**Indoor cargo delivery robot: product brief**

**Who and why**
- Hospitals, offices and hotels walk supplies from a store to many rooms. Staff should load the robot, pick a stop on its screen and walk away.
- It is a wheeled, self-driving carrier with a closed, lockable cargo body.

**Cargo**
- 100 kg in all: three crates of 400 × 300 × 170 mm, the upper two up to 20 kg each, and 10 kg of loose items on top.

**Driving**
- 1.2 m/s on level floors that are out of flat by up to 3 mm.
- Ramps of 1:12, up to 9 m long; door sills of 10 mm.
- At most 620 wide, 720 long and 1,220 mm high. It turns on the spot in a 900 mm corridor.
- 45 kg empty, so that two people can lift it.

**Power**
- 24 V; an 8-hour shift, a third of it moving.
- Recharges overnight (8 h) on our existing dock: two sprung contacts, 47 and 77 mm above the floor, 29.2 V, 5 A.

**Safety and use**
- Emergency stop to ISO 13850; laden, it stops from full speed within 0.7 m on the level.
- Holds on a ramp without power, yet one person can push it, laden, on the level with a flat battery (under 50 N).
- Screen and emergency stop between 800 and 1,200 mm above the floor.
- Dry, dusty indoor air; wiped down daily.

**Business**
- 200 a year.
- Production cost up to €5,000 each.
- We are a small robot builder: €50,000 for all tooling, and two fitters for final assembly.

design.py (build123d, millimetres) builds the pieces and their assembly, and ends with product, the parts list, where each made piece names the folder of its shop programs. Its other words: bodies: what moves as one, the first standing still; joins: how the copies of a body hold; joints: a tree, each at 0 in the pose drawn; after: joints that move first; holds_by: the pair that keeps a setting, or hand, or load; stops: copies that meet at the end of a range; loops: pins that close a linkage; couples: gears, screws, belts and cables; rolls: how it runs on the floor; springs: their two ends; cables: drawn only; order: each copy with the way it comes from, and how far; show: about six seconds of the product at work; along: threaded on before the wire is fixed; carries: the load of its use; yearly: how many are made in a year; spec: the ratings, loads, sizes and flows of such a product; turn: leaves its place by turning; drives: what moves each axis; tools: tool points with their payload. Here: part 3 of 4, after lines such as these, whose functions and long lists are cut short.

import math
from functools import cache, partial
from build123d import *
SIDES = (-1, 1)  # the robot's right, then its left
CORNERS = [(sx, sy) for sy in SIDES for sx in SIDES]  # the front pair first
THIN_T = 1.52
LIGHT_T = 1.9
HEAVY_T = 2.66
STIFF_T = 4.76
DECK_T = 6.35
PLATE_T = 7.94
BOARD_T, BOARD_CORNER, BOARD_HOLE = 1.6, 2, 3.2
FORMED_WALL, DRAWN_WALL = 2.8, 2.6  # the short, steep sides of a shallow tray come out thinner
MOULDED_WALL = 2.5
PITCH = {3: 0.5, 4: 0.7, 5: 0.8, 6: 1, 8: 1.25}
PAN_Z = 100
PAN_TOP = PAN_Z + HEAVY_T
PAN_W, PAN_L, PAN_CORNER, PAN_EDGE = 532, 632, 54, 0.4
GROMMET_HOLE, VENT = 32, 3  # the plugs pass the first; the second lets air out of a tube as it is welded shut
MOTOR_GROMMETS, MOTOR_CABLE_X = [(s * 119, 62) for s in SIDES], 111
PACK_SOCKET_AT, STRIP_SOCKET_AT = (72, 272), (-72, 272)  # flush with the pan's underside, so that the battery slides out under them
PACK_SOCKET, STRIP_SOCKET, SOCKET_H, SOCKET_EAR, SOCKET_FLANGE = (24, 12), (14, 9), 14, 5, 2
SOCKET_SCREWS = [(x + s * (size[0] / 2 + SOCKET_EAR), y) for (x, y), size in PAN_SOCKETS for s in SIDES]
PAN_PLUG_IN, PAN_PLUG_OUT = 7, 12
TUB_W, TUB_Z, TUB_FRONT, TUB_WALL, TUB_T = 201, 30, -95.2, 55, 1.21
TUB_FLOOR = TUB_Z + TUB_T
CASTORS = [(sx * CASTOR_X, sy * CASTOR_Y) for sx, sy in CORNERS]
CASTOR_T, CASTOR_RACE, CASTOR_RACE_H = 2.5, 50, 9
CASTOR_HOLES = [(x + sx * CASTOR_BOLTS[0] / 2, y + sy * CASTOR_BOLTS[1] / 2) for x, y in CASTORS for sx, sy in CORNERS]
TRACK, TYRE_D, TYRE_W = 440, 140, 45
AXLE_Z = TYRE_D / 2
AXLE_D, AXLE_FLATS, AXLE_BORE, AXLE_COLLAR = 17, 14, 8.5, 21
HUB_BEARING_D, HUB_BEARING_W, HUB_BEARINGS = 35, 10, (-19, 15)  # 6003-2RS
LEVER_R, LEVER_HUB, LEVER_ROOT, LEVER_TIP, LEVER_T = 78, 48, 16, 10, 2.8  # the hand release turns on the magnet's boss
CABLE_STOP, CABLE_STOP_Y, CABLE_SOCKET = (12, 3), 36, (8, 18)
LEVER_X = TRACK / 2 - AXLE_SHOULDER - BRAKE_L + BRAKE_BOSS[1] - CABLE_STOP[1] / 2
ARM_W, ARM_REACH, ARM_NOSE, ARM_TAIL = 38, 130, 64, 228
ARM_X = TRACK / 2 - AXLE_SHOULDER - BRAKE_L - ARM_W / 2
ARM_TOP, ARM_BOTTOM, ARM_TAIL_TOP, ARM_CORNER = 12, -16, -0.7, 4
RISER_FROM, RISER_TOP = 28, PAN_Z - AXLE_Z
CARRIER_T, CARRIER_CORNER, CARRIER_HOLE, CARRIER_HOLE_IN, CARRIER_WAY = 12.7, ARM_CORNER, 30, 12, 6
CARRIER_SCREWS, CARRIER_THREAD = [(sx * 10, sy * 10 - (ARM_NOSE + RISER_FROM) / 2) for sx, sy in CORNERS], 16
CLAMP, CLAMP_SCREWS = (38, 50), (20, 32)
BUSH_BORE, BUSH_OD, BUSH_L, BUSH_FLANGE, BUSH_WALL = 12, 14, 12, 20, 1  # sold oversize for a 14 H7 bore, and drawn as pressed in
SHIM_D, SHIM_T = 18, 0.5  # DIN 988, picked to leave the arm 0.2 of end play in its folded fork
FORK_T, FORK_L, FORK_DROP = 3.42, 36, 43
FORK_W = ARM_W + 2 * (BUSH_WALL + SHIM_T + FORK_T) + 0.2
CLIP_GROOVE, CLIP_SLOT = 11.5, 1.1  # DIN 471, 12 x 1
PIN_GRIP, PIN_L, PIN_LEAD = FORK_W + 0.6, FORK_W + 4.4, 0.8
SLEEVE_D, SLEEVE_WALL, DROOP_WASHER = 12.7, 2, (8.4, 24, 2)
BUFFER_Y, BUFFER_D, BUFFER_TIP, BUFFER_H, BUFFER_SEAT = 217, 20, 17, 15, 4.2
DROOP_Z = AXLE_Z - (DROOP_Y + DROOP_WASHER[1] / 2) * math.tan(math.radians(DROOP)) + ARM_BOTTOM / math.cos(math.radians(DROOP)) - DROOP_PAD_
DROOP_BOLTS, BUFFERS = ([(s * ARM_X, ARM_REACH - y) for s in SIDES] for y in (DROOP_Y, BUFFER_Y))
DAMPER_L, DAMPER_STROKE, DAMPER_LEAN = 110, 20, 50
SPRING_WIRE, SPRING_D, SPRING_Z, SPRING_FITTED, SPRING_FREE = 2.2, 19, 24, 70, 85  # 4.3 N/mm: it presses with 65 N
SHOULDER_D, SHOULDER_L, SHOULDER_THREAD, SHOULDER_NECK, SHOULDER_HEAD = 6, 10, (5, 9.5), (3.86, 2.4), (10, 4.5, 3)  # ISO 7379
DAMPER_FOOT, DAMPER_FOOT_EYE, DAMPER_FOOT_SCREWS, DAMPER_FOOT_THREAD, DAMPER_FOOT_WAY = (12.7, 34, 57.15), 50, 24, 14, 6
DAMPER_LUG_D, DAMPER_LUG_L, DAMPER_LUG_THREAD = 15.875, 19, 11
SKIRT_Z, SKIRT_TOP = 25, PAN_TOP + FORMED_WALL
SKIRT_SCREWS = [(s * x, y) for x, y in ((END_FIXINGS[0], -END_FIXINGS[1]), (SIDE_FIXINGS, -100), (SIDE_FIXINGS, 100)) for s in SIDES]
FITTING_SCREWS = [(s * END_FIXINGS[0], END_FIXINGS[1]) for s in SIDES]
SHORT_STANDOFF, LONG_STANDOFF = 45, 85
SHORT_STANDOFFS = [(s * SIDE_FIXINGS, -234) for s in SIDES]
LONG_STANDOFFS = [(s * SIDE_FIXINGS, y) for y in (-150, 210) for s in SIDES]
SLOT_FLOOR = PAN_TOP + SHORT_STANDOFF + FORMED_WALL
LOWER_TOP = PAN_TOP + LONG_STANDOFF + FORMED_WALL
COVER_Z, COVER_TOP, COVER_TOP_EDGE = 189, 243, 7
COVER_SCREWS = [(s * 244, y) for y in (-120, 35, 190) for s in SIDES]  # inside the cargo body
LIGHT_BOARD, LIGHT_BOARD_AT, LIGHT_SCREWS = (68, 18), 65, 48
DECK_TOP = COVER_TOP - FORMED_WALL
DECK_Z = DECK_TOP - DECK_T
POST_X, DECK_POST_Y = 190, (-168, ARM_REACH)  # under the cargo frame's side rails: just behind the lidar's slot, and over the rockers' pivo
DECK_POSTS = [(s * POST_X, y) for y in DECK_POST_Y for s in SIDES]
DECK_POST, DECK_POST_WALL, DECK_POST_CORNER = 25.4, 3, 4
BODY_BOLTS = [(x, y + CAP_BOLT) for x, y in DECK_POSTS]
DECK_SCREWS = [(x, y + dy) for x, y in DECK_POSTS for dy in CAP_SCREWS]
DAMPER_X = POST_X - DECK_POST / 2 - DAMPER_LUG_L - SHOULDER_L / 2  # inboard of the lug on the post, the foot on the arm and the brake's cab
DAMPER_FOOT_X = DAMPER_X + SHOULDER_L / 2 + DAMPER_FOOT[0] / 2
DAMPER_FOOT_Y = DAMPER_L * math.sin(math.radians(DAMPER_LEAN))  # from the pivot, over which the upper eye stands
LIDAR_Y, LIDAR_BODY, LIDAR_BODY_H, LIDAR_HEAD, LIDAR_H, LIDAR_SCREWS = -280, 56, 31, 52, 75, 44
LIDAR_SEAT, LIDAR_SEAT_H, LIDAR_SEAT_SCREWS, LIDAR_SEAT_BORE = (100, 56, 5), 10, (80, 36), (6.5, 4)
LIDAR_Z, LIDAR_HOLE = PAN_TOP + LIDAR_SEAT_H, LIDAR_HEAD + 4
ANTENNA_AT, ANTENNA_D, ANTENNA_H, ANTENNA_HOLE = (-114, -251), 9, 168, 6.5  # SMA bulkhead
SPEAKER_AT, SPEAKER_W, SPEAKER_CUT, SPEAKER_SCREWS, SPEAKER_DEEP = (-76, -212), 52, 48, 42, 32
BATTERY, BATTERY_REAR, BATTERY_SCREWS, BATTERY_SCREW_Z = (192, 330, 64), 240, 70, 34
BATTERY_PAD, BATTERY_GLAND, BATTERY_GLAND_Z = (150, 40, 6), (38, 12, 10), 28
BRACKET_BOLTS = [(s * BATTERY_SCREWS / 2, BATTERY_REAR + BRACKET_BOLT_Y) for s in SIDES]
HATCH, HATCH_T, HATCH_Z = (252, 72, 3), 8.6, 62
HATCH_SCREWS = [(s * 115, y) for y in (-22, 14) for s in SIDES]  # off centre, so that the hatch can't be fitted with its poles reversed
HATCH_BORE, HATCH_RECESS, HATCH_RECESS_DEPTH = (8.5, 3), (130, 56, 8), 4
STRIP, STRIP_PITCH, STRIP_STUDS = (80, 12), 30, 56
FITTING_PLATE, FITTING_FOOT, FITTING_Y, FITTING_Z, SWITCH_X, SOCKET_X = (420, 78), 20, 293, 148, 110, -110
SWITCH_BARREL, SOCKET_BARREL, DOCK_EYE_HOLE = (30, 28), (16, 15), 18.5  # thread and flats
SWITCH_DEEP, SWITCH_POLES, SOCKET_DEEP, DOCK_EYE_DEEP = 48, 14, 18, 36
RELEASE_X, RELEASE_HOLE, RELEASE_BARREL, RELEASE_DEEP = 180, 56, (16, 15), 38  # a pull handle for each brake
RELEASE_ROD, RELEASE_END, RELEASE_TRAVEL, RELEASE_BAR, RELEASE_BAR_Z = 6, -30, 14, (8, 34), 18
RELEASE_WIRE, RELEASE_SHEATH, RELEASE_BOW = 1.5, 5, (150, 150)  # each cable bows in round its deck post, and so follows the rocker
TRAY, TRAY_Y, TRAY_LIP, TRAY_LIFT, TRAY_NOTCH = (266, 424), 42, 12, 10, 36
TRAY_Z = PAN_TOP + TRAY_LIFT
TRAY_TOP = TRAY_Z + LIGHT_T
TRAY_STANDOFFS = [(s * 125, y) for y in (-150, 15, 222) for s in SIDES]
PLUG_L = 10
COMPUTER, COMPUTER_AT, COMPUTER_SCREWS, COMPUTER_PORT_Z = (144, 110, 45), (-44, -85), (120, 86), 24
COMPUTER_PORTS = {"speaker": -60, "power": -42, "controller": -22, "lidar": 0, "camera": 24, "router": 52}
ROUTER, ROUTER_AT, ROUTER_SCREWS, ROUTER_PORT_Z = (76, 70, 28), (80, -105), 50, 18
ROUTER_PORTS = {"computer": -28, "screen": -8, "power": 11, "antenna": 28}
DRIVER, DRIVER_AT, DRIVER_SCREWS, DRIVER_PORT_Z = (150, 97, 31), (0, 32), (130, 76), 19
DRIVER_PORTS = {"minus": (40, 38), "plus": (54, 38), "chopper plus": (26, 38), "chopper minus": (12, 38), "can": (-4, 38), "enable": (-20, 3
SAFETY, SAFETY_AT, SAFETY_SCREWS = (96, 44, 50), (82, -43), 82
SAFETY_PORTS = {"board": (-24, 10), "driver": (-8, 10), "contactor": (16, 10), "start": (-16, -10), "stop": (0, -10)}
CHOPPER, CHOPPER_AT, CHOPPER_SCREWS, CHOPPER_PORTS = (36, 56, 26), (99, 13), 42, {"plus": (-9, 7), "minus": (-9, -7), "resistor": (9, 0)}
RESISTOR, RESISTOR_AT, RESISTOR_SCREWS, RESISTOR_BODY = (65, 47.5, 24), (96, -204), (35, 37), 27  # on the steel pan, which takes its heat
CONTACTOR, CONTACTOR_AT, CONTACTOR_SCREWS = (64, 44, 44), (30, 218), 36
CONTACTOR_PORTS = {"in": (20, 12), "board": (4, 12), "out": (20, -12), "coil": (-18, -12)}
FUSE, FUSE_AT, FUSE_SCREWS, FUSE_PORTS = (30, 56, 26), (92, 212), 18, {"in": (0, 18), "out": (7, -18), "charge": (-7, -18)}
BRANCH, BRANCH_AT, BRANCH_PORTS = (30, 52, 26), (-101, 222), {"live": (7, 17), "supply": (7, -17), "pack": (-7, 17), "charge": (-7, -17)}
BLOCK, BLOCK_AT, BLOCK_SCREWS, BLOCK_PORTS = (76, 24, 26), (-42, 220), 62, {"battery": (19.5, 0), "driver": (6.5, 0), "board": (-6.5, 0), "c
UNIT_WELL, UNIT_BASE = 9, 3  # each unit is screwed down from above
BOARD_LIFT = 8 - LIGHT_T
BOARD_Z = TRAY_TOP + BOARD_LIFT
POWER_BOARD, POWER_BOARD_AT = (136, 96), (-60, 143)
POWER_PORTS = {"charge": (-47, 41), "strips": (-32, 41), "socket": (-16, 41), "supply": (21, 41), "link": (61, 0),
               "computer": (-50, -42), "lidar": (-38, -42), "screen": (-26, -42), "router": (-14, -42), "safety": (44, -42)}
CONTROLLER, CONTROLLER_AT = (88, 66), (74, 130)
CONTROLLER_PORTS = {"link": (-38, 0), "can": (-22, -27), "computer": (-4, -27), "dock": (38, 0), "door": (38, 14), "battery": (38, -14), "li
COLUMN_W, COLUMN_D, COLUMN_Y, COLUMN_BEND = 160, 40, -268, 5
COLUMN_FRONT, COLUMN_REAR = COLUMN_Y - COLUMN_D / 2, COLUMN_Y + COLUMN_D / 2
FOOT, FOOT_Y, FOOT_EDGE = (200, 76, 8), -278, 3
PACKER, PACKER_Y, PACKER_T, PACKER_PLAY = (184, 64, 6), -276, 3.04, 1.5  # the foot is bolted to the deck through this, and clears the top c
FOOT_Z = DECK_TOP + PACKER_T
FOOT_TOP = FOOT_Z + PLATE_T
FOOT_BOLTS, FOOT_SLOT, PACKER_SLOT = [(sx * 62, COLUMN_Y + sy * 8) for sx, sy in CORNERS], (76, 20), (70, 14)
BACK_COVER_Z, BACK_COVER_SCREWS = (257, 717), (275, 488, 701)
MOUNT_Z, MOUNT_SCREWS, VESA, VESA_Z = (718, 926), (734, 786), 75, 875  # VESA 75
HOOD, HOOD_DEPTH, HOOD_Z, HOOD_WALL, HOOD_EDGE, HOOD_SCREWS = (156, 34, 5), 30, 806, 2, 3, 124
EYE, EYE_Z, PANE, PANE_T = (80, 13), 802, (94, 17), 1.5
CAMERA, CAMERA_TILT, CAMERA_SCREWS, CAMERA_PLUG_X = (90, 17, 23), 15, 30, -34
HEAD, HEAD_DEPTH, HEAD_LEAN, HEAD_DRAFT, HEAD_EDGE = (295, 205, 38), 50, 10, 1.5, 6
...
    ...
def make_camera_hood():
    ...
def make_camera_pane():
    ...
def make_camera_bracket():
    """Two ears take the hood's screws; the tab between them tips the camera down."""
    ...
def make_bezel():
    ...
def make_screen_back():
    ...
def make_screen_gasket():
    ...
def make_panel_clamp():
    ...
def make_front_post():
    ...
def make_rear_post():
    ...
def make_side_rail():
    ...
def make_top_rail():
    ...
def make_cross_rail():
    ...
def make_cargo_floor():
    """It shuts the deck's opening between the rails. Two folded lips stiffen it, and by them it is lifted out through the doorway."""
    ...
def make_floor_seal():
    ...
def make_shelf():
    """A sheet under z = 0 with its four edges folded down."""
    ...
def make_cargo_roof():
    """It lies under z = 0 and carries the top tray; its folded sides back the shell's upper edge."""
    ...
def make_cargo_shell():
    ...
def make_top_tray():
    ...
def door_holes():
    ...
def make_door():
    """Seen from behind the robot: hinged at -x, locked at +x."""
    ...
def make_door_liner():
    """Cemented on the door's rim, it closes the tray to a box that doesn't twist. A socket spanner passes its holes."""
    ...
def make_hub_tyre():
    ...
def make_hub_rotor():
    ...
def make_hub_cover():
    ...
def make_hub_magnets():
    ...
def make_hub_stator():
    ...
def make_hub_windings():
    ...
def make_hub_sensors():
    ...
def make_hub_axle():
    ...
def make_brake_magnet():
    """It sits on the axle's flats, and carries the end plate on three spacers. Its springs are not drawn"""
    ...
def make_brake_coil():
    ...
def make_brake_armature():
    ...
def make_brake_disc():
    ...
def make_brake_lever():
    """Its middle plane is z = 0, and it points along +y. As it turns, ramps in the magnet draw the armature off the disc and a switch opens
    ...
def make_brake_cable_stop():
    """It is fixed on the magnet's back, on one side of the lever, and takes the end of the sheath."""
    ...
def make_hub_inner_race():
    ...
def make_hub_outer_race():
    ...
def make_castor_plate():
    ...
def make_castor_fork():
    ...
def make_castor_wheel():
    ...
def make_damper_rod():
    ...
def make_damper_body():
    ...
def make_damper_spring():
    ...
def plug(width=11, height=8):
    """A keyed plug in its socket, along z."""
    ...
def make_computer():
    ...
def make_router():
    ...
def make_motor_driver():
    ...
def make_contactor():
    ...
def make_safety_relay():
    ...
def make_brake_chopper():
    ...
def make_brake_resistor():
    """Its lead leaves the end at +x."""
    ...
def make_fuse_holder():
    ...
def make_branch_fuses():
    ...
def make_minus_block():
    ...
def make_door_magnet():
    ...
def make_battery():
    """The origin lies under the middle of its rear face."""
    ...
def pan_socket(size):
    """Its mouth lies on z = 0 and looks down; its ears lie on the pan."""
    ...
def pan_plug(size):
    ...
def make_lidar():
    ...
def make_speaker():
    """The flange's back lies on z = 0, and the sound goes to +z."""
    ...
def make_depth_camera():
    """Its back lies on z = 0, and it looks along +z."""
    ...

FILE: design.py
def make_touch_screen():
    """The glass lies on z = 0."""
    with BuildPart() as screen:
        with BuildSketch():
            RectangleRounded(*PANEL, 2)
        extrude(amount=-PANEL_T)
        with Locations((0, 0, -PANEL_T)):
            Box(*PANEL_BOX, align=DOWN)  # processor board under its shield
        with Locations(*[facing((x, -PANEL_BOX[1] / 2, -PANEL_T - PANEL_BOX[2] / 2 - 0.5), -Y) for x in PANEL_PORTS]):
            add(plug(11, 7))
    return screen.part


def make_antenna():
    r = ANTENNA_D / 2
    with BuildPart() as antenna:
        add(turned((0, -12), (3.175, -12), (3.175, 0), (6, 0), (6, 3), (r + 0.5, 4), (r + 0.5, 30), (r, 34), (r, ANTENNA_H), (0, ANTENNA_H)))
        fillet(antenna.edges().group_by(Axis.Z)[-1], 2)
    return antenna.part


def panel_nut(thread, flats, height, panel):
    with BuildPart() as nut:
        with BuildSketch(Plane.XY.offset(-panel)):
            RegularPolygon(flats / 2, 6, major_radius=False)
            Circle(thread / 2, mode=Mode.SUBTRACT)
        extrude(amount=-height)
    return nut.part


def panel_body(thread, collar, collar_h, deep, bore=0, floor=0, lip=None):
    """A threaded barrel with its collar on z = 0, and a bore for a plunger or knob. Under lip the bore is wider, and holds that piece captive."""
    room = [(bore / 2, floor)] if lip is None else [(bore / 2, lip), (bore / 2 + CATCH, lip), (bore / 2 + CATCH, floor)]
    r, top = thread / 2, [(bore / 2, collar_h), *room, (0, floor)] if bore else [(0, collar_h)]
    return turned((0, -deep), (r - 2, -deep), (r - 2, -12), (r, -12), (r, 0), (collar / 2, 0), (collar / 2, collar_h - 1), (collar / 2 - 1, collar_h), *top)


def with_flats(body, d, flats):
    """Two flats on a barrel keep it from turning in its hole."""
    with BuildPart() as barrel_:
        add(body)
        with Locations(*[(0, s * (flats + d) / 2) for s in SIDES]):
            Box(d, d, d, align=DOWN, mode=Mode.SUBTRACT)
    return barrel_.part


def make_stop_body():
    with BuildPart() as body:
        add(panel_body(16, 24, 6, BUTTON_DEEP, 12.3, -3, 2.3))
        with Locations((STOP_LUG_X, 0)):
            Cylinder(STOP_LUG / 2 - 0.1, 2, align=DOWN)
    return body.part


def make_stop_head():
    with BuildPart() as head:
        add(turned((0, 1.2), (6 + CATCH, 1.2), (6 + CATCH, 2.2), (6, 2.2), (6, 6 + BUTTON_TRAVEL), (11, 6 + BUTTON_TRAVEL), (STOP_D / 2, STOP_RISE - 11), (STOP_D / 2, STOP_RISE), (0, STOP_RISE)))
        fillet(head.edges().group_by(Axis.Z)[-1], 3)
    return head.part


def make_start_body():
    return panel_body(22, START_D, START_RISE - BUTTON_TRAVEL, BUTTON_DEEP, 21.3, 1, 2.1 + BUTTON_TRAVEL)


def make_start_button():
    with BuildPart() as button:
        with Locations((0, 0, START_RISE)):
            Cylinder(10.5, START_RISE - 1 - BUTTON_TRAVEL, align=DOWN)
        fillet(button.edges().group_by(Axis.Z)[-1], 1.5)
        with Locations((0, 0, 1 + BUTTON_TRAVEL)):
            Cylinder(10.5 + CATCH, 1, align=UP)
    return button.part


def make_switch_body():
    return with_flats(panel_body(SWITCH_BARREL[0], 42, 3, SWITCH_DEEP, 24.2, -6, -3.8), *SWITCH_BARREL)


def make_switch_knob():
    with BuildPart() as knob:
        with Locations((0, 0, -5.9)):
            Cylinder(12, 9.4, align=UP)
            Cylinder(12 + CATCH, 2, align=UP)
        with BuildSketch(Plane.XY.offset(3.5)):
            SlotOverall(32, 7, rotation=90)
        extrude(amount=7)
    return knob.part


def make_release_body():
    with BuildPart() as body:
        add(with_flats(panel_body(RELEASE_BARREL[0], 20, 3, RELEASE_DEEP, RELEASE_ROD + 0.2, RELEASE_END, RELEASE_END + 1 + RELEASE_TRAVEL), *RELEASE_BARREL))
        Hole(RELEASE_WIRE / 2 + 0.25)
    return body.part


def make_release_handle():
    r = RELEASE_ROD / 2
    with BuildPart() as handle:
        with Locations((0, 0, RELEASE_BAR_Z)):
            Cylinder(RELEASE_BAR[0] / 2, RELEASE_BAR[1], rotation=(0, 90, 0))
        fillet(handle.edges().filter_by(GeomType.CIRCLE), 2)
        add(turned((0, RELEASE_END), (r + CATCH, RELEASE_END), (r + CATCH, RELEASE_END + 1), (r, RELEASE_END + 1), (r, RELEASE_BAR_Z), (0, RELEASE_BAR_Z)))
    return handle.part


def make_charging_socket():
    with BuildPart() as socket:
        add(with_flats(panel_body(SOCKET_BARREL[0], 20, 2.5, SOCKET_DEEP), *SOCKET_BARREL))
        add(ring(13.2, 16, 2.5, 8))
        with Locations((0, 0, 2.5)):
            with PolarLocations(3.8, 3):
                Cylinder(1, 5, align=UP)
    return socket.part


def make_socket_cap():
    return turned((7.8, 3), (10, 3), (10, 9), (9, 10), (0, 10), (0, 8), (7.8, 8))  # stretched over the socket


def make_dock_eye():
    return panel_body(18, 22, 2.5, DOCK_EYE_DEEP, 12, 1.5)


def make_door_sensor():
    return panel_body(REED_D, 16, 2, REED_L)


# ---------------------------------------------------------------- bought: fittings and fasteners
def hinge_leaf(side, low, high):
    inner = HINGE_BARREL / 2 + 0.3
    with BuildPart() as leaf:
        with Locations((side * (HINGE / 2 + inner) / 2, 0, 0)):
            Box(HINGE / 2 - inner, HINGE, HINGE_T, align=UP)
        fillet(leaf.edges().filter_by(Axis.Z).sort_by(lambda e: side * e.center().X)[-2:], 3)
        with Locations((side * (inner + 0.1) / 2, (low + high) / 2, 0)):
            Box(inner + 0.1, high - low, HINGE_T, align=UP)
        with Locations(facing((0, (low + high) / 2, HINGE_BARREL / 2), Y)):
            Cylinder(HINGE_BARREL / 2, high - low)
            Cylinder(HINGE_PIN / 2 + 0.02, high - low, mode=Mode.SUBTRACT)
        with Locations(*[(side * HINGE_SCREWS / 2, s * HINGE_SCREWS / 2, HINGE_T) for s in SIDES]):
            CounterSinkHole(2.15, SUNK_HEAD[4][0] / 2, counter_sink_angle=90)
    return leaf.part


def make_hinge_fixed_leaf():
    return hinge_leaf(-1, -HINGE / 2, HINGE_SPLIT - HINGE / 2)


def make_hinge_moving_leaf():
    return hinge_leaf(1, HINGE_SPLIT - HINGE / 2 + 0.2, HINGE / 2)


def make_hinge_pin():
    with BuildPart() as pin:
        with Locations(facing((0, 0, HINGE_BARREL / 2), Y)):
            Cylinder(HINGE_PIN / 2, HINGE - 1)
    return pin.part


def make_lock_barrel():
    with BuildPart() as barrel:
        Cylinder(LOCK_D / 2, LOCK_L, align=DOWN)
        Box(LOCK_D, LOCK_FLATS, 2 * LOCK_L, mode=Mode.INTERSECT)
        Cylinder(11.5, 2.5, align=UP)
        chamfer(barrel.edges().group_by(Axis.Z)[-1], 1)
        Hole(6.55)
    return barrel.part


def make_lock_plug():
    with BuildPart() as lock:
        with Locations((0, 0, 2.5)):
            Cylinder(6.5, 2.5 - LOCK_ROOT, align=DOWN)
            Box(2.3, 7.8, 16.5, align=DOWN, mode=Mode.SUBTRACT)  # keyway
        with Locations((0, 0, LOCK_ROOT)):
            Box(LOCK_SQUARE, LOCK_SQUARE, LOCK_CAM_T, align=DOWN)
    return lock.part


def make_lock_cam():
    with BuildPart() as cam:
        with BuildSketch(Plane.XY.offset(LOCK_ROOT)):
            with Locations((LOCK_CAM / 2 - 4, 0)):
                RectangleRounded(LOCK_CAM + 8, 16, 4)
            Rectangle(LOCK_SQUARE, LOCK_SQUARE, mode=Mode.SUBTRACT)
        extrude(amount=-LOCK_CAM_T)
        with BuildSketch(Plane.XY.offset(LOCK_ROOT - LOCK_CAM_T)):  # the head of its screw
            RegularPolygon(5, 6, major_radius=False)
        extrude(amount=-3.5)
    return cam.part


def make_bush():
    r, foot = BUSH_OD / 2, BUSH_WALL - BUSH_L
    return turned((BUSH_BORE / 2, foot), (r - 0.2, foot), (r, foot + 0.6), (r, 0), (BUSH_FLANGE / 2, 0), (BUSH_FLANGE / 2, BUSH_WALL), (BUSH_BORE / 2 + 0.5, BUSH_WALL), (BUSH_BORE / 2, BUSH_WALL - 0.5))


def make_circlip():
    with BuildPart() as clip:
        with BuildSketch():
            with Locations((0, 0.35)):
                Circle(7.2)
            with Locations((0, -6.1)):
                RectangleRounded(10, 5.4, 1)
            Circle(CLIP_GROOVE / 2, mode=Mode.SUBTRACT)
            Rectangle(3.3, 20, align=(Align.CENTER, Align.MAX), mode=Mode.SUBTRACT)
            with Locations(*pair((0, -6.9), 6.7, 0)):
                Circle(0.85, mode=Mode.SUBTRACT)
        extrude(amount=1)
    return clip.part


def make_buffer():
    return turned((2.15, 0), (BUFFER_D / 2, 0), (BUFFER_TIP / 2, 1 - BUFFER_H), (BUFFER_TIP / 2 - 1, -BUFFER_H), (4.5, -BUFFER_H), (4.5, -BUFFER_SEAT), (2.15, -BUFFER_SEAT))


def make_bumper():
    return turned((0, 0), (BUMPER_D / 2, 0), (4.2, -BUMPER_H), (0, -BUMPER_H))


def make_access_plug():
    (head, tall, deep), r = ACCESS_PLUG, ACCESS_HOLE / 2
    with BuildPart() as plug_:
        add(turned((0, tall), (head / 2 - 1, tall), (head / 2, tall - 0.3), (head / 2, 0), (r - 0.05, 0), (r - 0.05, -SHELL_T), (r + 0.32, -SHELL_T - 0.8), (r - 0.55, -deep), (r - 1.1, -deep), (r - 1.1, 0), (0, 0)))
        with Locations((0, 0, -0.8)):
            with PolarLocations(r, 4):
                Box(r, 1.5, deep, align=DOWN, mode=Mode.SUBTRACT)  # slots between its fingers
    return plug_.part


def make_grommet():
    r = GROMMET_HOLE / 2
    return turned((r - 2.5, 2), (r + 2, 2), (r + 2.5, 0), (r, 0), (r, -3), (r + 1.2, -3), (r - 0.4, -5.5), (r - 2.5, -5.5))


def screw(d, length, head, top, key, depth):
    """A socket screw: the head's outline from the shank outward, and its key."""
    with BuildPart() as part:
        add(turned((0, -length), (d / 2 - 0.1 * d, -length), (d / 2, 0.1 * d - length), *head, (0, top)))
        with BuildSketch(Plane.XY.offset(top)):
            RegularPolygon(key / 2, 6, major_radius=False)
        extrude(amount=-depth, mode=Mode.SUBTRACT)
    return part.part


@cache
def button_screw(d, length):
    across, high, key = BUTTON_HEAD[d]
    return screw(d, length, [(d / 2, 0), (across / 2, 0), (across / 2, 0.15 * high), (0.45 * across, 0.45 * high), (0.33 * across, 0.85 * high), (0.62 * key, high)], high, key, 0.6 * high)


@cache
def cap_screw(d, length):
    across, high, key = CAP_HEAD[d]
    return screw(d, length, [(d / 2, 0), (across / 2, 0), (across / 2, 0.9 * high), (0.45 * across, high)], high, key, 0.55 * high)


@cache
def sunk_screw(d, length):
    across, high, key = SUNK_HEAD[d]
    return screw(d, length, [(d / 2, -high), (across / 2, 0)], 0, key, 0.6 * high)


def make_shoulder_screw():
    """The shoulder's end lies on z = 0, and the thread points down."""
    (d, length), (neck, neck_l), (across, high, key), r = SHOULDER_THREAD, SHOULDER_NECK, SHOULDER_HEAD, SHOULDER_D / 2
    top = SHOULDER_L + high
    return screw(d, length, [(d / 2, -neck_l), (neck / 2, -neck_l), (neck / 2, 0), (r, 0), (r, SHOULDER_L), (across / 2, SHOULDER_L), (across / 2, top - 0.4), (across / 2 - 0.4, top)], top, key, 0.55 * high)


@cache
def tapping_screw(d, length):
    across, high = PAN_HEAD[d]
    with BuildPart() as part:
        add(turned((0, -length), (0.1 * d, -length), (d / 2, 0.8 * d - length), (d / 2, 0), (across / 2, 0), (across / 2, 0.6 * high), (across / 3, high), (0, high)))
        with Locations((0, 0, high)):
            with PolarLocations(0, 2, angular_range=180):
                Box(across / 2, 0.2 * d, 0.6 * high, align=DOWN, mode=Mode.SUBTRACT)
    return part.part


@cache
def lock_nut(d):
    flats, low, high = LOCK_NUT[d]
    with BuildPart() as nut:
        with BuildSketch():
            RegularPolygon(flats / 2, 6, major_radius=False)
        extrude(amount=low)
        with Locations((0, 0, low)):
            Cone(0.47 * flats, 0.4 * flats, high - low, align=UP)
        Hole(d / 2)
    return nut.part


@cache
def clinch_nut(d):
    shank, body, high = CLINCH[d]
    return turned((d / 2, -0.9), (shank / 2, -0.9), (shank / 2, 0), (body / 2, 0), (body / 2, high), (d / 2, high))


@cache
def rivet_nut(d):
    hole, head, length, thread, neck = RIVET_NUT[d]
    end = RIVET_HEAD - length
    return turned((d / 2, end), (hole / 2 - 0.05, end), (hole / 2 - 0.05, 0), (head / 2, 0), (head / 2, RIVET_HEAD), (neck / 2, RIVET_HEAD), (neck / 2, end + thread), (d / 2, end + thread))


@cache
def hexagon_standoff(length):
    with BuildPart() as standoff:
        with BuildSketch():
            RegularPolygon(3.5, 6, major_radius=False, rotation=30)
        extrude(amount=length)
        Cylinder(2, 8, align=DOWN)
        with Locations((0, 0, length)):
            Cylinder(2, 8, align=DOWN, mode=Mode.SUBTRACT)
    return standoff.part


# ---------------------------------------------------------------- places that the assembly and its cables share
MOTORS_AT = [facing((s * TRACK / 2, 0, AXLE_Z), X * -s) for s in SIDES]
LEVERS_AT = [facing((s * LEVER_X, 0, AXLE_Z), X) for s in SIDES]
PIVOTS_AT = [Pos(s * ARM_X, ARM_REACH, AXLE_Z) for s in SIDES]
ARMS_AT = [place * Rot(0, 0, 180) for place in PIVOTS_AT]
CARRIERS_AT = [place * Pos(0, 0, RISER_TOP + CARRIER_T / 2) * Rot(0, turn, 0) * Pos(0, 0, -CARRIER_T / 2) for place, turn in zip(ARMS_AT, (0, 180))]
SEATS_AT = [Pos(x, y, PAN_TOP + PLATE_T / 2) * Rot(0, turn, 0) * Pos(0, 0, -PLATE_T / 2) for (x, y), turn in zip(CASTORS, (180, 0))]
DAMPER_FEET_AT = [Pos(s * DAMPER_FOOT_X, ARM_REACH - DAMPER_FOOT_Y, AXLE_Z + ARM_TOP) for s in SIDES]
DAMPERS_AT = [Pos(s * DAMPER_X, ARM_REACH - DAMPER_FOOT_Y, AXLE_Z + ARM_TOP + DAMPER_FOOT_EYE) * Rot(-DAMPER_LEAN, 0, 0) for s in SIDES]
TRAILING = [Pos(x, y, PAN_Z) * Rot(0, 0, -90) for x, y in CASTORS]
SPEAKER_PLACE = facing((*SPEAKER_AT, PAN_Z), -Z)
HATCH_AT = facing((0, PAN_L / 2, HATCH_Z), Y)
STRIP_Z = HATCH_T - HATCH_RECESS_DEPTH
CAMERA_AT = CAMERA_BRACKET_AT * CAMERA_SEAT
SCREEN_AT = HEAD_AT * Pos(0, 0, -MOULDED_WALL - GASKET_T)
HINGES_AT = [DOOR_AT * Pos(-HINGE_X, z - DOOR_Z, DOOR_DEPTH) for z in HINGES]
LOCK_AT = DOOR_AT * Pos(-LOCK_X, LOCK_Z - DOOR_Z, DOOR_DEPTH)
MAGNET_AT = DOOR_AT * Pos(-REED_AT[0], MAGNET_UP - DOOR[1] / 2, -GLUE_LINE)
SHELF_FIXINGS = [facing((x, y - sy * POST / 2, z - SHELF_SCREW), Y * -sy) for (x, y), (sx, sy) in zip(POSTS, CORNERS) for z in SHELVES]
SHELL_FIXINGS = [facing((x, y + POST / 2, z), Y) for x, y in POSTS[2:] for z in SHELL_HOLES]
UNDER_HINGES = [k >= len(SHELL_HOLES) and z in HINGE_HOLES for k, z in enumerate(2 * SHELL_HOLES)]


def spot(place, x=0, y=0, z=0):
    return tuple((place * Pos(x, y, z)).position)


def level(spots, z, way=Z):
    return [facing((x, y, z), way) for x, y in spots]


def lifted(places, z):
    return [place * Pos(0, 0, z) for place in places]


def each(places, piece):
    return [place * piece for place in places]


if __name__ == "__main__":
    m4, m4_long = button_screw(4, 8), button_screw(4, 10)
    assembly = Compound(children=[
        Pos(0, 0, PAN_Z) * make_chassis_pan(),  # Chassis pan-1
        *each(level(pan_nuts(), PAN_Z, -Z), clinch_nut(4)),  # Pan nut
        *each(level(BUFFERS, PAN_TOP), clinch_nut(4)),  # Buffer nut
        *each(level(grid((SPEAKER_SCREWS, SPEAKER_SCREWS), SPEAKER_AT), PAN_TOP), clinch_nut(3)),  # Speaker nut
        *each([HATCH_AT * facing((x, y, -HEAVY_T), -Z) for x, y in HATCH_SCREWS], clinch_nut(4)),  # Hatch nut
        *each([facing((s * (POST_X - DECK_POST / 2), ARM_REACH - s * STIFF_T / 2, PAN_TOP), Y * s, X * -s) for s in SIDES], make_pan_rib()),  # Pan rib
        Pos(0, 0, TUB_Z) * make_battery_tub(),  # Battery tub-1
        *each(SEATS_AT, make_castor_seat()),  # Castor seat
        *each(level(DECK_POSTS, PAN_TOP), make_deck_post()),  # Deck post
        *each(level(DECK_POSTS, DECK_Z - PLATE_T), make_post_cap()),  # Post cap
        *each([facing(spot(place, s * (SHOULDER_L / 2 + DAMPER_LUG_L), 0, DAMPER_L), X * -s) for place, s in zip(DAMPERS_AT, SIDES)], make_damper_lug()),  # Damper lug
        *each(lifted(PIVOTS_AT, PAN_Z - AXLE_Z), make_pivot_fork()),  # Pivot fork
        *each(level(MOTOR_GROMMETS, PAN_TOP), make_grommet()),  # Grommet
        Pos(*PACK_SOCKET_AT, PAN_Z) * pan_socket(PACK_SOCKET),  # Pack socket-1
        Pos(*PACK_SOCKET_AT, PAN_Z) * pan_plug(PACK_SOCKET),  # Pack plug-1
        Pos(*STRIP_SOCKET_AT, PAN_Z) * pan_socket(STRIP_SOCKET),  # Strip socket-1
        Pos(*STRIP_SOCKET_AT, PAN_Z) * pan_plug(STRIP_SOCKET),  # Strip plug-1
        *each(level(SOCKET_SCREWS, PAN_TOP + SOCKET_FLANGE), button_screw(3, 6)),  # Socket screw
        *each(level(CASTORS, PAN_Z), make_castor_plate()),  # Castor plate
        *each(TRAILING, make_castor_fork()),  # Castor fork
        *each(TRAILING, make_castor_wheel()),  # Castor wheel
        *each(level(CASTOR_HOLES, PAN_Z - CASTOR_T, -Z), button_screw(8, 16)),  # Castor bolt
        *each(ARMS_AT, make_suspension_arm()),  # Suspension arm
        *each(CARRIERS_AT, make_castor_carrier()),  # Castor carrier
        *each([place * Pos(x, y, RISER_TOP + CARRIER_T) for place in ARMS_AT for x, y in CARRIER_SCREWS], cap_screw(6, 25)),  # Carrier screw
        *each([place * facing((s * ARM_W / 2, 0, 0), X * s) for place in PIVOTS_AT for s in SIDES], make_bush()),  # Bush
        *each([place * facing((s * (FORK_W / 2 - FORK_T), 0, 0), X * -s) for place in PIVOTS_AT for s in SIDES], ring(BUSH_BORE + 0.06, SHIM_D, 0, SHIM_T)),  # Shim
        *each([place * Pos(0, ARM_REACH, AXLE_FLATS / 2) for place in ARMS_AT], make_axle_clamp()),  # Axle clamp
        *each([place * Pos(x, y, AXLE_FLATS / 2 + PLATE_T) for place in ARMS_AT for x, y in grid(CLAMP_SCREWS, (0, ARM_REACH))], sunk_screw(6, 25)),  # Clamp screw
        *each([place * facing((s * FORK_W / 2, 0, 0), X * -s) for place, s in zip(PIVOTS_AT, SIDES)], make_pivot_pin()),  # Pivot pin
        *each([place * facing((s * (FORK_W / 2 - PIN_GRIP - 0.05), 0, 0), X * -s) for place, s in zip(PIVOTS_AT, SIDES)], make_circlip()),  # Circlip
        *each(level(DROOP_BOLTS, DROOP_Z), make_droop_sleeve()),  # Droop sleeve
        *each(level(DROOP_BOLTS, DROOP_Z), make_droop_pad()),  # Droop pad
        *each(level(DROOP_BOLTS, DROOP_Z, -Z), ring(*DROOP_WASHER[:2], 0, DROOP_WASHER[2])),  # Droop washer
        *each(level(DROOP_BOLTS, DROOP_Z - DROOP_WASHER[2], -Z), cap_screw(8, 80)),  # Droop bolt
        *each(level(DROOP_BOLTS, PAN_TOP), lock_nut(8)),  # Droop nut
        *each(level(BUFFERS, PAN_Z), make_buffer()),  # Buffer
        *each(level(BUFFERS, PAN_Z - BUFFER_SEAT, -Z), m4_long),  # Buffer screw
        *each(DAMPER_FEET_AT, make_damper_foot()),  # Damper foot
        *each([place * facing((x, y, ARM_BOTTOM - ARM_TOP), -Z) for place in DAMPER_FEET_AT for x, y in pair((0, 0), 0, DAMPER_FOOT_SCREWS)], button_screw(5, 40)),  # Damper foot screw
        *each(DAMPERS_AT, make_damper_body()),  # Damper body
        *each(DAMPERS_AT, make_damper_rod()),  # Damper rod
        *each(lifted(DAMPERS_AT, SPRING_Z), make_damper_spring()),  # Damper spring
        *each([place * facing((s * SHOULDER_L / 2, 0, z), X * -s) for place, s in zip(DAMPERS_AT, SIDES) for z in (DAMPER_L, 0)], make_shoulder_screw()),  # Damper screw
        *each(MOTORS_AT, make_hub_axle()),  # Hub axle
        *each(MOTORS_AT, make_hub_stator()),  # Hub stator
        *each(MOTORS_AT, make_hub_windings()),  # Hub windings
        *each(MOTORS_AT, make_hub_sensors()),  # Hub sensor board

        *each([place * Pos(0, 0, z) for place in MOTORS_AT for z in HUB_BEARINGS], make_hub_inner_race()),  # Hub inner race
        *each([place * Pos(0, 0, z) for place in MOTORS_AT for z in HUB_BEARINGS], make_hub_outer_race()),  # Hub outer race
        *each(MOTORS_AT, make_hub_magnets()),  # Hub magnets
        *each(MOTORS_AT, make_hub_rotor()),  # Hub rotor
        *each(MOTORS_AT, make_hub_cover()),  # Hub cover
        *each(MOTORS_AT, make_hub_tyre()),  # Hub tyre
        *each(MOTORS_AT, make_brake_magnet()),  # Brake magnet
        *each(MOTORS_AT, make_brake_coil()),  # Brake coil
        *each(MOTORS_AT, make_brake_armature()),  # Brake armature
        *each(MOTORS_AT, make_brake_disc()),  # Brake disc
        *each(LEVERS_AT, make_brake_lever()),  # Brake lever
        *each(LEVERS_AT, make_brake_cable_stop()),  # Brake cable stop
        Pos(0, LIDAR_Y, PAN_TOP) * make_lidar_seat(),  # Lidar seat-1
        Pos(0, LIDAR_Y, LIDAR_Z) * make_lidar(),  # Lidar-1
        *each(level(grid((LIDAR_SCREWS, LIDAR_SCREWS), (0, LIDAR_Y)), PAN_TOP + LIDAR_SEAT_BORE[1], -Z), cap_screw(3, 12)),  # Lidar screw
        *each(level(grid(LIDAR_SEAT_SCREWS, (0, LIDAR_Y)), LIDAR_Z), cap_screw(4, 16)),  # Lidar seat screw
        SPEAKER_PLACE * make_speaker(),  # Speaker-1
        *each([SPEAKER_PLACE * Pos(x, y, 0.8) for x, y in grid((SPEAKER_SCREWS, SPEAKER_SCREWS))], button_screw(3, 6)),  # Speaker screw
        Pos(*RESISTOR_AT, PAN_TOP) * make_brake_resistor(),  # Brake resistor-1
        *each(level(grid(RESISTOR_SCREWS, RESISTOR_AT), PAN_TOP + UNIT_BASE), m4),  # Resistor screw
        Pos(0, BATTERY_REAR, TUB_FLOOR) * make_battery(),  # Battery-1
        Pos(0, BATTERY_REAR, TUB_FLOOR) * make_battery_bracket(),  # Battery bracket-1
        facing((0, TUB_FRONT + TUB_T, TUB_Z + TUB_WALL / 2 + 2), Y) * make_battery_pad(),  # Battery pad-1
        *each([facing((s * BATTERY_SCREWS / 2, BATTERY_REAR + LIGHT_T, TUB_FLOOR + BATTERY_SCREW_Z), Y) for s in SIDES], button_screw(5, 10)),  # Battery screw
        *each(level(BRACKET_BOLTS, TUB_Z, -Z), clinch_nut(6)),  # Tub nut
        *each(level(BRACKET_BOLTS, TUB_FLOOR + LIGHT_T), button_screw(6, 8)),  # Bracket bolt
        *each(level(TRAY_STANDOFFS, PAN_TOP), hexagon_standoff(TRAY_LIFT)),  # Tray standoff
        Pos(0, 0, TRAY_Z) * make_electronics_tray(),  # Electronics tray-1
        *each(level(TRAY_STANDOFFS, TRAY_TOP), m4),  # Tray screw
        Pos(*COMPUTER_AT, TRAY_TOP) * make_computer(),  # Computer-1
        Pos(*ROUTER_AT, TRAY_TOP) * make_router(),  # Router-1
        Pos(*DRIVER_AT, TRAY_TOP) * make_motor_driver(),  # Motor driver-1
        Pos(*CONTACTOR_AT, TRAY_TOP) * make_contactor(),  # Contactor-1
        Pos(*SAFETY_AT, TRAY_TOP) * make_safety_relay(),  # Safety relay-1
        Pos(*CHOPPER_AT, TRAY_TOP) * make_brake_chopper(),  # Brake chopper-1
        Pos(*FUSE_AT, TRAY_TOP) * make_fuse_holder(),  # Fuse holder-1
        Pos(*BRANCH_AT, TRAY_TOP) * make_branch_fuses(),  # Branch fuse holder-1
        Pos(*BLOCK_AT, TRAY_TOP) * make_minus_block(),  # Minus block-1
        *each(level(unit_screws(), TRAY_Z, -Z), clinch_nut(4)),  # Unit nut
        *each(level(unit_screws(), TRAY_TOP + UNIT_BASE), m4),  # Unit screw
        *each(level(board_standoffs(), TRAY_Z), ring(3, STANDOFF_D, 0, LIGHT_T + BOARD_LIFT)),  # Board standoff
        Pos(*POWER_BOARD_AT, BOARD_Z) * make_power_board(),  # Power board-1
        Pos(*CONTROLLER_AT, BOARD_Z) * make_controller_board(),  # Controller board-1
        *each(level(board_standoffs(), BOARD_Z + BOARD_T), button_screw(3, 6)),  # Board screw
        Pos(0, 0, SKIRT_Z) * make_skirt(),  # Skirt-1
        *each(level(SKIRT_SCREWS, SKIRT_TOP), m4),  # Skirt screw
        HATCH_AT * make_battery_hatch(),  # Battery hatch-1
        *each([HATCH_AT * Pos(0, s * STRIP_PITCH / 2, STRIP_Z) for s in SIDES], make_charging_strip()),  # Charging strip
        *each([HATCH_AT * facing((x, y, STRIP_Z + HEAVY_T), -Z) for x, y in grid((STRIP_STUDS, STRIP_PITCH))], turned((0, 0), (2, 0), (2, 15.5), (1.55, 16), (0, 16))),  # Strip stud
        *each([HATCH_AT * facing((x, y, 0), -Z) for x, y in pair((STRIP_STUDS / 2, 0), 0, STRIP_PITCH)], panel_nut(4, *THIN_NUT, -THIN_NUT[1])),  # Lug nut
        *each([HATCH_AT * facing((x, y, -THIN_NUT[1] if x > 0 else 0), -Z) for x, y in grid((STRIP_STUDS, STRIP_PITCH))], lock_nut(4)),  # Strip nut
        *each([HATCH_AT * Pos(x, y, HATCH_T - HATCH_BORE[1]) for x, y in HATCH_SCREWS], button_screw(4, 12)),  # Hatch screw
        *each(level(SHORT_STANDOFFS, PAN_TOP), hexagon_standoff(SHORT_STANDOFF)),  # Short standoff
        *each(level(LONG_STANDOFFS, PAN_TOP), hexagon_standoff(LONG_STANDOFF)),  # Long standoff
        Pos(0, 0, SKIRT_TOP) * make_lower_cover(),  # Lower cover-1
        *each(level(SHORT_STANDOFFS, SLOT_FLOOR) + level(LONG_STANDOFFS, LOWER_TOP), m4),  # Lower cover screw
        Pos(0, 0, LOWER_TOP) * make_slot_ceiling(),  # Slot ceiling-1
        Pos(0, FITTING_Y, SKIRT_TOP) * make_fitting_plate(),  # Fitting plate-1
        *each(level(FITTING_SCREWS, SKIRT_TOP + HEAVY_T), button_screw(4, 12)),  # Fitting screw
        SWITCH_AT * make_switch_body(),  # Main switch body-1
        SWITCH_AT * make_switch_knob(),  # Main switch knob-1
        SWITCH_AT * panel_nut(SWITCH_BARREL[0], 36, 5, HEAVY_T),  # Main switch nut-1
        SOCKET_AT * make_charging_socket(),  # Charging socket-1
        SOCKET_AT * make_socket_cap(),  # Charging socket cap-1
        SOCKET_AT * panel_nut(SOCKET_BARREL[0], 19, 3, HEAVY_T),  # Charging socket nut-1
        DOCK_EYE_AT * make_dock_eye(),  # Dock sensor-1
        DOCK_EYE_AT * panel_nut(18, 24, 4, HEAVY_T),  # Dock sensor nut-1
        *each(RELEASES_AT, make_release_body()),  # Release body
        *each(RELEASES_AT, make_release_handle()),  # Release handle
        *each(RELEASES_AT, panel_nut(RELEASE_BARREL[0], 19, 4, HEAVY_T)),  # Release nut
        Pos(0, 0, DECK_Z) * make_deck(),  # Deck-1
        *each(level(DECK_SCREWS, DECK_TOP), sunk_screw(5, 12)),  # Deck screw
        Pos(*REED_AT, DECK_TOP) * make_door_sensor(),  # Door sensor-1
        Pos(*REED_AT, DECK_TOP) * panel_nut(REED_D, 17, 4, DECK_T),  # Door sensor nut-1
        Pos(0, 0, COVER_Z) * make_top_cover(),  # Top cover-1
        *each(level(COVER_SCREWS, COVER_TOP), m4),  # Top cover screw
        *each(LIGHTS_AT, make_light_lens()),  # Light lens
        *each(lifted(LIGHTS_AT, LIGHT_BOARD_AT - BOARD_T), make_light_board()),  # Light board
        *each([place * facing((s * LIGHT_SCREWS / 2, 0, LIGHT_BOARD_AT - BOARD_T), -Z) for place in LIGHTS_AT for s in SIDES], tapping_screw(2.9, 9.5)),  # Light screw
        Pos(*ANTENNA_AT, COVER_TOP) * make_antenna(),  # Antenna-1
        Pos(*ANTENNA_AT, COVER_TOP) * panel_nut(6.35, 8, 2.5, FORMED_WALL),  # Antenna nut-1
        Pos(0, PACKER_Y, DECK_TOP) * make_column_packer(),  # Column packer-1
        Pos(0, FOOT_Y, FOOT_Z) * make_column_foot(),  # Column foot-1
        *each(level(FOOT_BOLTS, DECK_Z, -Z), button_screw(6, 20)),  # Foot bolt
        Pos(0, COLUMN_Y, FOOT_Z) * make_cable_comb(),  # Cable comb-1
        Pos(0, COLUMN_Y, FOOT_TOP) * make_column(),  # Column-1
        *each([facing((x, COLUMN_REAR - HEAVY_T, z), -Y) for x, z in column_nuts()], clinch_nut(4)),  # Column nut
        facing((0, COLUMN_REAR, BACK_COVER_Z[0]), Y, -X) * make_column_back(),  # Column back-1
        facing((0, COLUMN_REAR, MOUNT_Z[0]), Y, -X) * make_screen_mount(),  # Screen mount-1
        *each([facing((x, COLUMN_REAR + THIN_T, z), Y) for x, z in column_nuts() if z in BACK_COVER_SCREWS], m4),  # Column screw
        *each([facing((x, COLUMN_REAR + STIFF_T, z), Y) for x, z in column_nuts() if z in MOUNT_SCREWS], m4_long),  # Mount screw
        *each([facing((x, COLUMN_REAR + STIFF_T, z), Y) for x, z in grid((VESA, VESA), (0, VESA_Z))], clinch_nut(4)),  # Mount nut
        *each([facing((x, COLUMN_REAR - MOULDED_WALL, z), -Y) for x, z in grid((VESA, VESA), (0, VESA_Z))], m4_long),  # Neck screw
        HOOD_AT * make_camera_hood(),  # Camera hood-1
        HOOD_AT * Pos(0, EYE_Z - HOOD_Z, HOOD_DEPTH - HOOD_WALL - PANE_T) * make_camera_pane(),  # Camera pane-1
        CAMERA_BRACKET_AT * make_camera_bracket(),  # Camera bracket-1
        CAMERA_AT * make_depth_camera(),  # Depth camera-1
        *each([CAMERA_AT * facing((x, y, -THIN_T), -Z) for x, y in pair((0, 0), CAMERA_SCREWS, 0)], button_screw(3, 6)),  # Camera screw
        *each([HOOD_AT * facing((x, y, -HEAVY_T - THIN_T), -Z) for x, y in pair((0, 0), HOOD_SCREWS, 0)], tapping_screw(4.2, 13)),  # Hood screw
        HEAD_AT * make_screen_back(),  # Screen back-1
        HEAD_AT * make_bezel(),  # Bezel-1
        HEAD_AT * facing((0, 0, -MOULDED_WALL), -Z) * make_screen_gasket(),  # Screen gasket-1
        SCREEN_AT * make_touch_screen(),  # Touch screen-1
        *each([HEAD_AT * facing((x, y, -PANEL_BACK), -Z, (x, 0, 0)) for x, y in PANEL_CLAMPS], make_panel_clamp()),  # Panel clamp
        *each([HEAD_AT * facing((x, y, -PANEL_BACK - HEAVY_T), -Z) for x, y in PANEL_CLAMPS], tapping_screw(2.9, 9.5)),  # Panel screw
        *each([HEAD_AT * facing((x, y, -HEAD_BOSS - 2), -Z) for x, y in HEAD_SCREWS], tapping_screw(2.9, 9.5)),  # Housing screw
        HEAD_AT * STOP_AT * make_stop_body(),  # Stop button body-1
        HEAD_AT * STOP_AT * make_stop_head(),  # Stop button head-1
        HEAD_AT * STOP_AT * panel_nut(16, 19, 4, MOULDED_WALL),  # Stop button nut-1
        HEAD_AT * START_AT * make_start_body(),  # Start button body-1
        HEAD_AT * START_AT * make_start_button(),  # Start button cap-1
        HEAD_AT * START_AT * panel_nut(22, 25, 4, MOULDED_WALL),  # Start button nut-1
        Pos(0, BODY_Y, FLOOR_Z) * make_cargo_floor(),  # Cargo floor-1
        Pos(0, BODY_Y, FLOOR_Z - SEAL_FREE) * make_floor_seal(),  # Floor seal-1
        *each([Pos(x, BODY_Y + y, FLOOR_Z + HEAVY_T) for x, y in FLOOR_SCREWS], m4_long),  # Floor screw
        *each([facing((s * POST_X, BODY_Y - FRAME_D / 2, RAIL_LEVELS[0]), Y) for s in SIDES], make_side_rail()),  # Side rail
        *each([facing((s * POST_X, BODY_Y - FRAME_D / 2, RAIL_LEVELS[1]), Y) for s in SIDES], make_top_rail()),  # Top rail
        *each([facing((-FRAME_W / 2, BODY_Y + s * (FRAME_D - POST) / 2, z), X, -Y) for z in RAIL_LEVELS for s in SIDES], make_cross_rail()),  # Cross rail
        *each(level(BODY_BOLTS, DECK_TOP + POST_WALL), button_screw(6, 16)),  # Body bolt
        *each(level(POSTS[:2], DECK_TOP), make_front_post()),  # Front post
        *each([place * Rot(0, 0, 180) for place in level(POSTS[2:], DECK_TOP)], make_rear_post()),  # Rear post
        Pos(0, BODY_Y, ROOF_Z) * make_cargo_roof(),  # Cargo roof-1
        *each([Pos(0, BODY_Y, z) for z in SHELVES], make_shelf()),  # Shelf
        *each(SHELF_FIXINGS, rivet_nut(5)),  # Shelf nut
        *each(lifted(SHELF_FIXINGS, RIVET_HEAD + THIN_T), button_screw(5, 16)),  # Shelf screw
        Pos(0, BODY_Y, SHELL_Z[0]) * make_cargo_shell(),  # Cargo shell-1
        *each([facing((x, BODY_Y - BODY_D / 2 + SHELL_T, z), Y) for x, z in ACCESS], make_access_plug()),  # Access plug
        *each(SHELL_FIXINGS, rivet_nut(4)),  # Shell nut
        *each(lifted([place for place, under in zip(SHELL_FIXINGS, UNDER_HINGES) if not under], RIVET_HEAD + SHELL_T), button_screw(4, 16)),  # Shell screw
        Pos(0, BODY_Y, ROOF_Z) * make_top_tray(),  # Top tray-1
        *each([facing((x, y + BODY_Y, ROOF_Z - THIN_T), -Z) for x, y in TOP_SCREWS], clinch_nut(4)),  # Roof nut
        *each([Pos(x, y + BODY_Y, ROOF_Z + FORMED_WALL) for x, y in TOP_SCREWS], m4),  # Top screw
        DOOR_AT * make_door(),  # Door-1
        DOOR_AT * Pos(0, 0, -LINER_T - GLUE_LINE) * make_door_liner(),  # Door liner-1
        MAGNET_AT * make_door_magnet(),  # Door magnet-1
        *each([facing((-BUMPER_X, BODY_Y + FRAME_D / 2 - RIVET_HEAD, z - SHELF_SCREW), -Y) for z in SHELVES], make_bumper()),  # Door bumper
        *each(HINGES_AT, make_hinge_fixed_leaf()),  # Hinge fixed leaf
        *each(HINGES_AT, make_hinge_moving_leaf()),  # Hinge moving leaf
        *each(HINGES_AT, make_hinge_pin()),  # Hinge pin
        *each(lifted([place for place, under in zip(SHELL_FIXINGS, UNDER_HINGES) if under], RIVET_HEAD + SHELL_T + HINGE_T), sunk_screw(4, 20)),  # Hinge screw
        *each([DOOR_AT * Pos(x, y, DOOR_DEPTH + HINGE_T) for x, y in door_holes()], sunk_screw(4, 16)),  # Door screw
        *each([DOOR_AT * facing((x, y, DOOR_DEPTH - FORMED_WALL), -Z) for x, y in door_holes()], lock_nut(4)),  # Door nut
        LOCK_AT * make_lock_barrel(),  # Lock barrel-1
        LOCK_AT * make_lock_plug(),  # Lock plug-1
        LOCK_AT * make_lock_cam(),  # Lock cam-1
        LOCK_AT * panel_nut(LOCK_D, 22, 3, FORMED_WALL),  # Lock nut-1
    ])


# ---------------------------------------------------------------- the product
def made(name, material, finish, **more):
    return {name: {"folder": name.lower().replace(" ", "_"), "material": material, "finish": finish, **more}}


def standard(size, *names, **more):
    return {name: {"bought": size, **more} for name in names}


def unit(sold_as, *parts):
    """The pieces of one bought unit: name, material, finish, grams and threads."""
    return {name: {"bought": sold_as, "material": material, "finish": finish, "grams": grams, **({"threads": threads} if threads else {})} for name, material, finish, grams, *threads in parts}


def thread(male, d, pitch, start, end):
    return {"male": male, "d": d, "pitch": pitch, "from": list(start), "to": list(end)}


def tapped(d, depth, spots):
    return [thread(False, d, PITCH[d], (x, y, 0), (x, y, depth)) for x, y in spots]


def barrel(d, pitch, length=12):
    return thread(True, d, pitch, (0, 0, 0), (0, 0, -length))


def barrel_nut(d, pitch, height, panel):
    return thread(False, d, pitch, (0, 0, -panel), (0, 0, -panel - height))


def standoff_unit(name, length):
    return unit(f"male-female hexagon standoff M4 x {length} + 8, 7 across flats, brass",
                (name, "brass", "brass", round(0.36 * length, 1), thread(True, 4, 0.7, (0, 0, 0), (0, 0, -8)), thread(False, 4, 0.7, (0, 0, length), (0, 0, length - 8))))


def rivet_unit(name, d, grams):
    end = RIVET_HEAD - RIVET_NUT[d][2]
    return unit(f"blind rivet nut M{d}, flat head, sheet 0.5-3, steel", (name, "zinc steel", "zinc steel", grams, thread(False, d, PITCH[d], (0, 0, end + RIVET_NUT[d][3]), (0, 0, end))))


def some(name, last, first=1):
    return [f"{name}-{k}" for k in range(first, last + 1)]


def joined(copies, other, how):
    return [[copy, other if isinstance(other, str) else other[k], how] for k, copy in enumerate(copies)]


def put(copies, way, travel):
    return {"put": [copies] if isinstance(copies, str) else copies, "from": list(way), "travel": travel}


def steered(copies, *moves):
    return {"put": [copies] if isinstance(copies, str) else copies, "path": [list(move) for move in moves]}


def group(name, first, *steps):
    return {"group": name, "steps": [{"put": [first] if isinstance(first, str) else first}, *steps]}


def axis_of(place):
    return Vector(Plane(place).z_dir)


def hub_stator(k):
    return [f"{name}-{k}" for name in ("Hub axle", "Hub stator", "Hub windings", "Hub sensor board", "Brake magnet", "Brake coil", "Brake armature", "Brake cable stop")] + some("Hub inner race", 2 * k, 2 * k - 1)


def hub_rotor(k):
    return [f"{name}-{k}" for name in ("Hub tyre", "Hub rotor", "Hub magnets", "Hub cover", "Brake disc")] + some("Hub outer race", 2 * k, 2 * k - 1)


def castor_fitted(k):
    return [put([f"Castor plate-{k}", f"Castor fork-{k}", f"Castor wheel-{k}"], -Z, 110),
            *[steered(some("Castor bolt", 4 * k, 4 * k - 3)[i::2], Z * -25, X * s * 5, Z * -80) for i, s in enumerate(SIDES)]]


def lead(d, finish, *corners, first="frame"):
    """A cable that runs straight from corner to corner, and bends round each at 3.4 diameters."""
    points = [Vector(p) for p in corners]
    ways = [(b - a).normalized() for a, b in zip(points, points[1:])]
    through = [(points[0], ways[0])]
    for point, before, after in zip(points[1:], ways, ways[1:]):
        back = max(3.4 * d * tan(before.get_angle(after) / 2), 3)
        through += [(point - before * back, before), (point + after * back, after)]
    through.append((points[-1], ways[-1]))
    through = [now for now, last in zip(through, [None, *through]) if last is None or (now[0] - last[0]).length > 2]
    return {"d": d, "finish": finish, "through": [["frame" if k else first, list(p), list(way)] for k, (p, way) in enumerate(through)]}


def port(at, where, z, dx=0):
    return (at[0] + where[0] + dx, at[1] + where[1], z)


def over(point, z):
    return (point[0], point[1], z)


def arch(a, b, z):
    return (a, over(a, z), over(b, z), b)


def power(name, dx=0):
    return port(POWER_BOARD_AT, POWER_PORTS[name], BOARD_Z + BOARD_T, dx)


def control(where):
    return port(CONTROLLER_AT, CONTROLLER_PORTS[where] if isinstance(where, str) else where, BOARD_Z + BOARD_T)


def top_port(at, size, ports, name):
    return port(at, ports[name], TRAY_TOP + size[2] + PLUG_L)


def front_port(at, size, ports, height, name, z=None):
    """The last corners of a cable that comes down from z in front of a unit, and its end."""
    end = port(at, (ports[name], -size[1] / 2 - PLUG_L), TRAY_TOP + height)
    corner = (end[0], end[1] - 21, end[2])
    return ([over(corner, z)] if z else []) + [corner, end]


driver = partial(top_port, DRIVER_AT, DRIVER, DRIVER_PORTS)
contactor = partial(top_port, CONTACTOR_AT, CONTACTOR, CONTACTOR_PORTS)
safety = partial(top_port, SAFETY_AT, SAFETY, SAFETY_PORTS)
chopper = partial(top_port, CHOPPER_AT, CHOPPER, CHOPPER_PORTS)
fuse = partial(top_port, FUSE_AT, FUSE, FUSE_PORTS)
branch = partial(top_port, BRANCH_AT, BRANCH, BRANCH_PORTS)
minus = partial(top_port, BLOCK_AT, BLOCK, BLOCK_PORTS)
computer = partial(front_port, COMPUTER_AT, COMPUTER, COMPUTER_PORTS, COMPUTER_PORT_Z)
router = partial(front_port, ROUTER_AT, ROUTER, ROUTER_PORTS, ROUTER_PORT_Z)


def pack_lead(dx):
    """From the battery up into its plug."""
    (x, y), z = PACK_SOCKET_AT, TUB_FLOOR + BATTERY_GLAND_Z
    return [(x + 2 * dx, BATTERY_REAR + BATTERY_GLAND[2], z), (x + dx, y, z), (x + dx, y, PAN_Z - PAN_PLUG_OUT)]

def strip_lead(s):
    """From the far stud up into the hatch's plug, so that the hatch can be drawn off before it is unplugged."""
    end, (x, y) = spot(HATCH_AT, STRIP_STUDS / 2, s * STRIP_PITCH / 2, STRIP_Z + HEAVY_T - 16), STRIP_SOCKET_AT
    return [end, (end[0], y + 22, end[2]), (x - 3 * s, y + 22, end[2]), (x - 3 * s, y, end[2]), (x - 3 * s, y, PAN_Z - PAN_PLUG_OUT)]


def from_socket(at, dx, z):
    return [port(at, (dx, 0), PAN_Z + SOCKET_H), port(at, (dx, 0), z)]


def from_fitting(place, deep, clear, z, dx=0):
    corner = spot(place, dx, 0, -deep - clear)
    return [spot(place, dx, 0, -deep), corner, over(corner, z)]


def down_column(x, z):
    """From a hole under the screen, down the column and through its foot, then back under the deck at z."""
    return [spot(HEAD_AT, x, -82, -HEAD_DEPTH), spot(HEAD_AT, x, -116, -HEAD_DEPTH), (x, COLUMN_Y, z), (x, COLUMN_Y + 52, z)]


def from_button(place, x):
    return [spot(HEAD_AT * place, 0, 0, -BUTTON_DEEP), spot(HEAD_AT * place, 0, 0, -BUTTON_DEEP - 45), spot(HEAD_AT, x, -55, -HEAD_DEPTH + 4)]


def from_screen(x):
    depth = -PANEL_BACK - PANEL_BOX[2] / 2 - 0.5
    return [spot(HEAD_AT, x, PANEL_PORT_Y - PLUG_L, depth), spot(HEAD_AT, x, PANEL_PORT_Y - PLUG_L - 18, depth), spot(HEAD_AT, x, PANEL_PORT_Y - PLUG_L - 18, -HEAD_DEPTH)]


def release_cable(k):
    """The wire from a brake's lever to its handle, and the sheath round it."""
    side, lever, handle, bow = NAMES[k], LEVERS_AT[k], RELEASES_AT[k], (SIDES[k] * RELEASE_BOW[0], RELEASE_BOW[1], FITTING_Z)
    sheath = [(f"{side} arm", spot(lever, CABLE_STOP_Y - CABLE_STOP[0] / 2 + CABLE_SOCKET[1], LEVER_R)), ("frame", bow), ("frame", spot(handle, 0, 0, -RELEASE_DEEP))]
    wire = [(f"{side} brake lever", spot(lever, LEVER_TIP / 2, LEVER_R)), *sheath, (f"{side} release", spot(handle, 0, 0, RELEASE_END))]
    return [{"d": d, "finish": finish, "through": [[body, list(point), list(Y)] for body, point in way]} for d, finish, way in ((RELEASE_WIRE, "steel", wire), (RELEASE_SHEATH, DARK, sheath))]


def into(end, z):
    return [over(end, z), end]


WHITE, BLACK, DARK = "#ebece6", "#2b2e31", "black rubber"
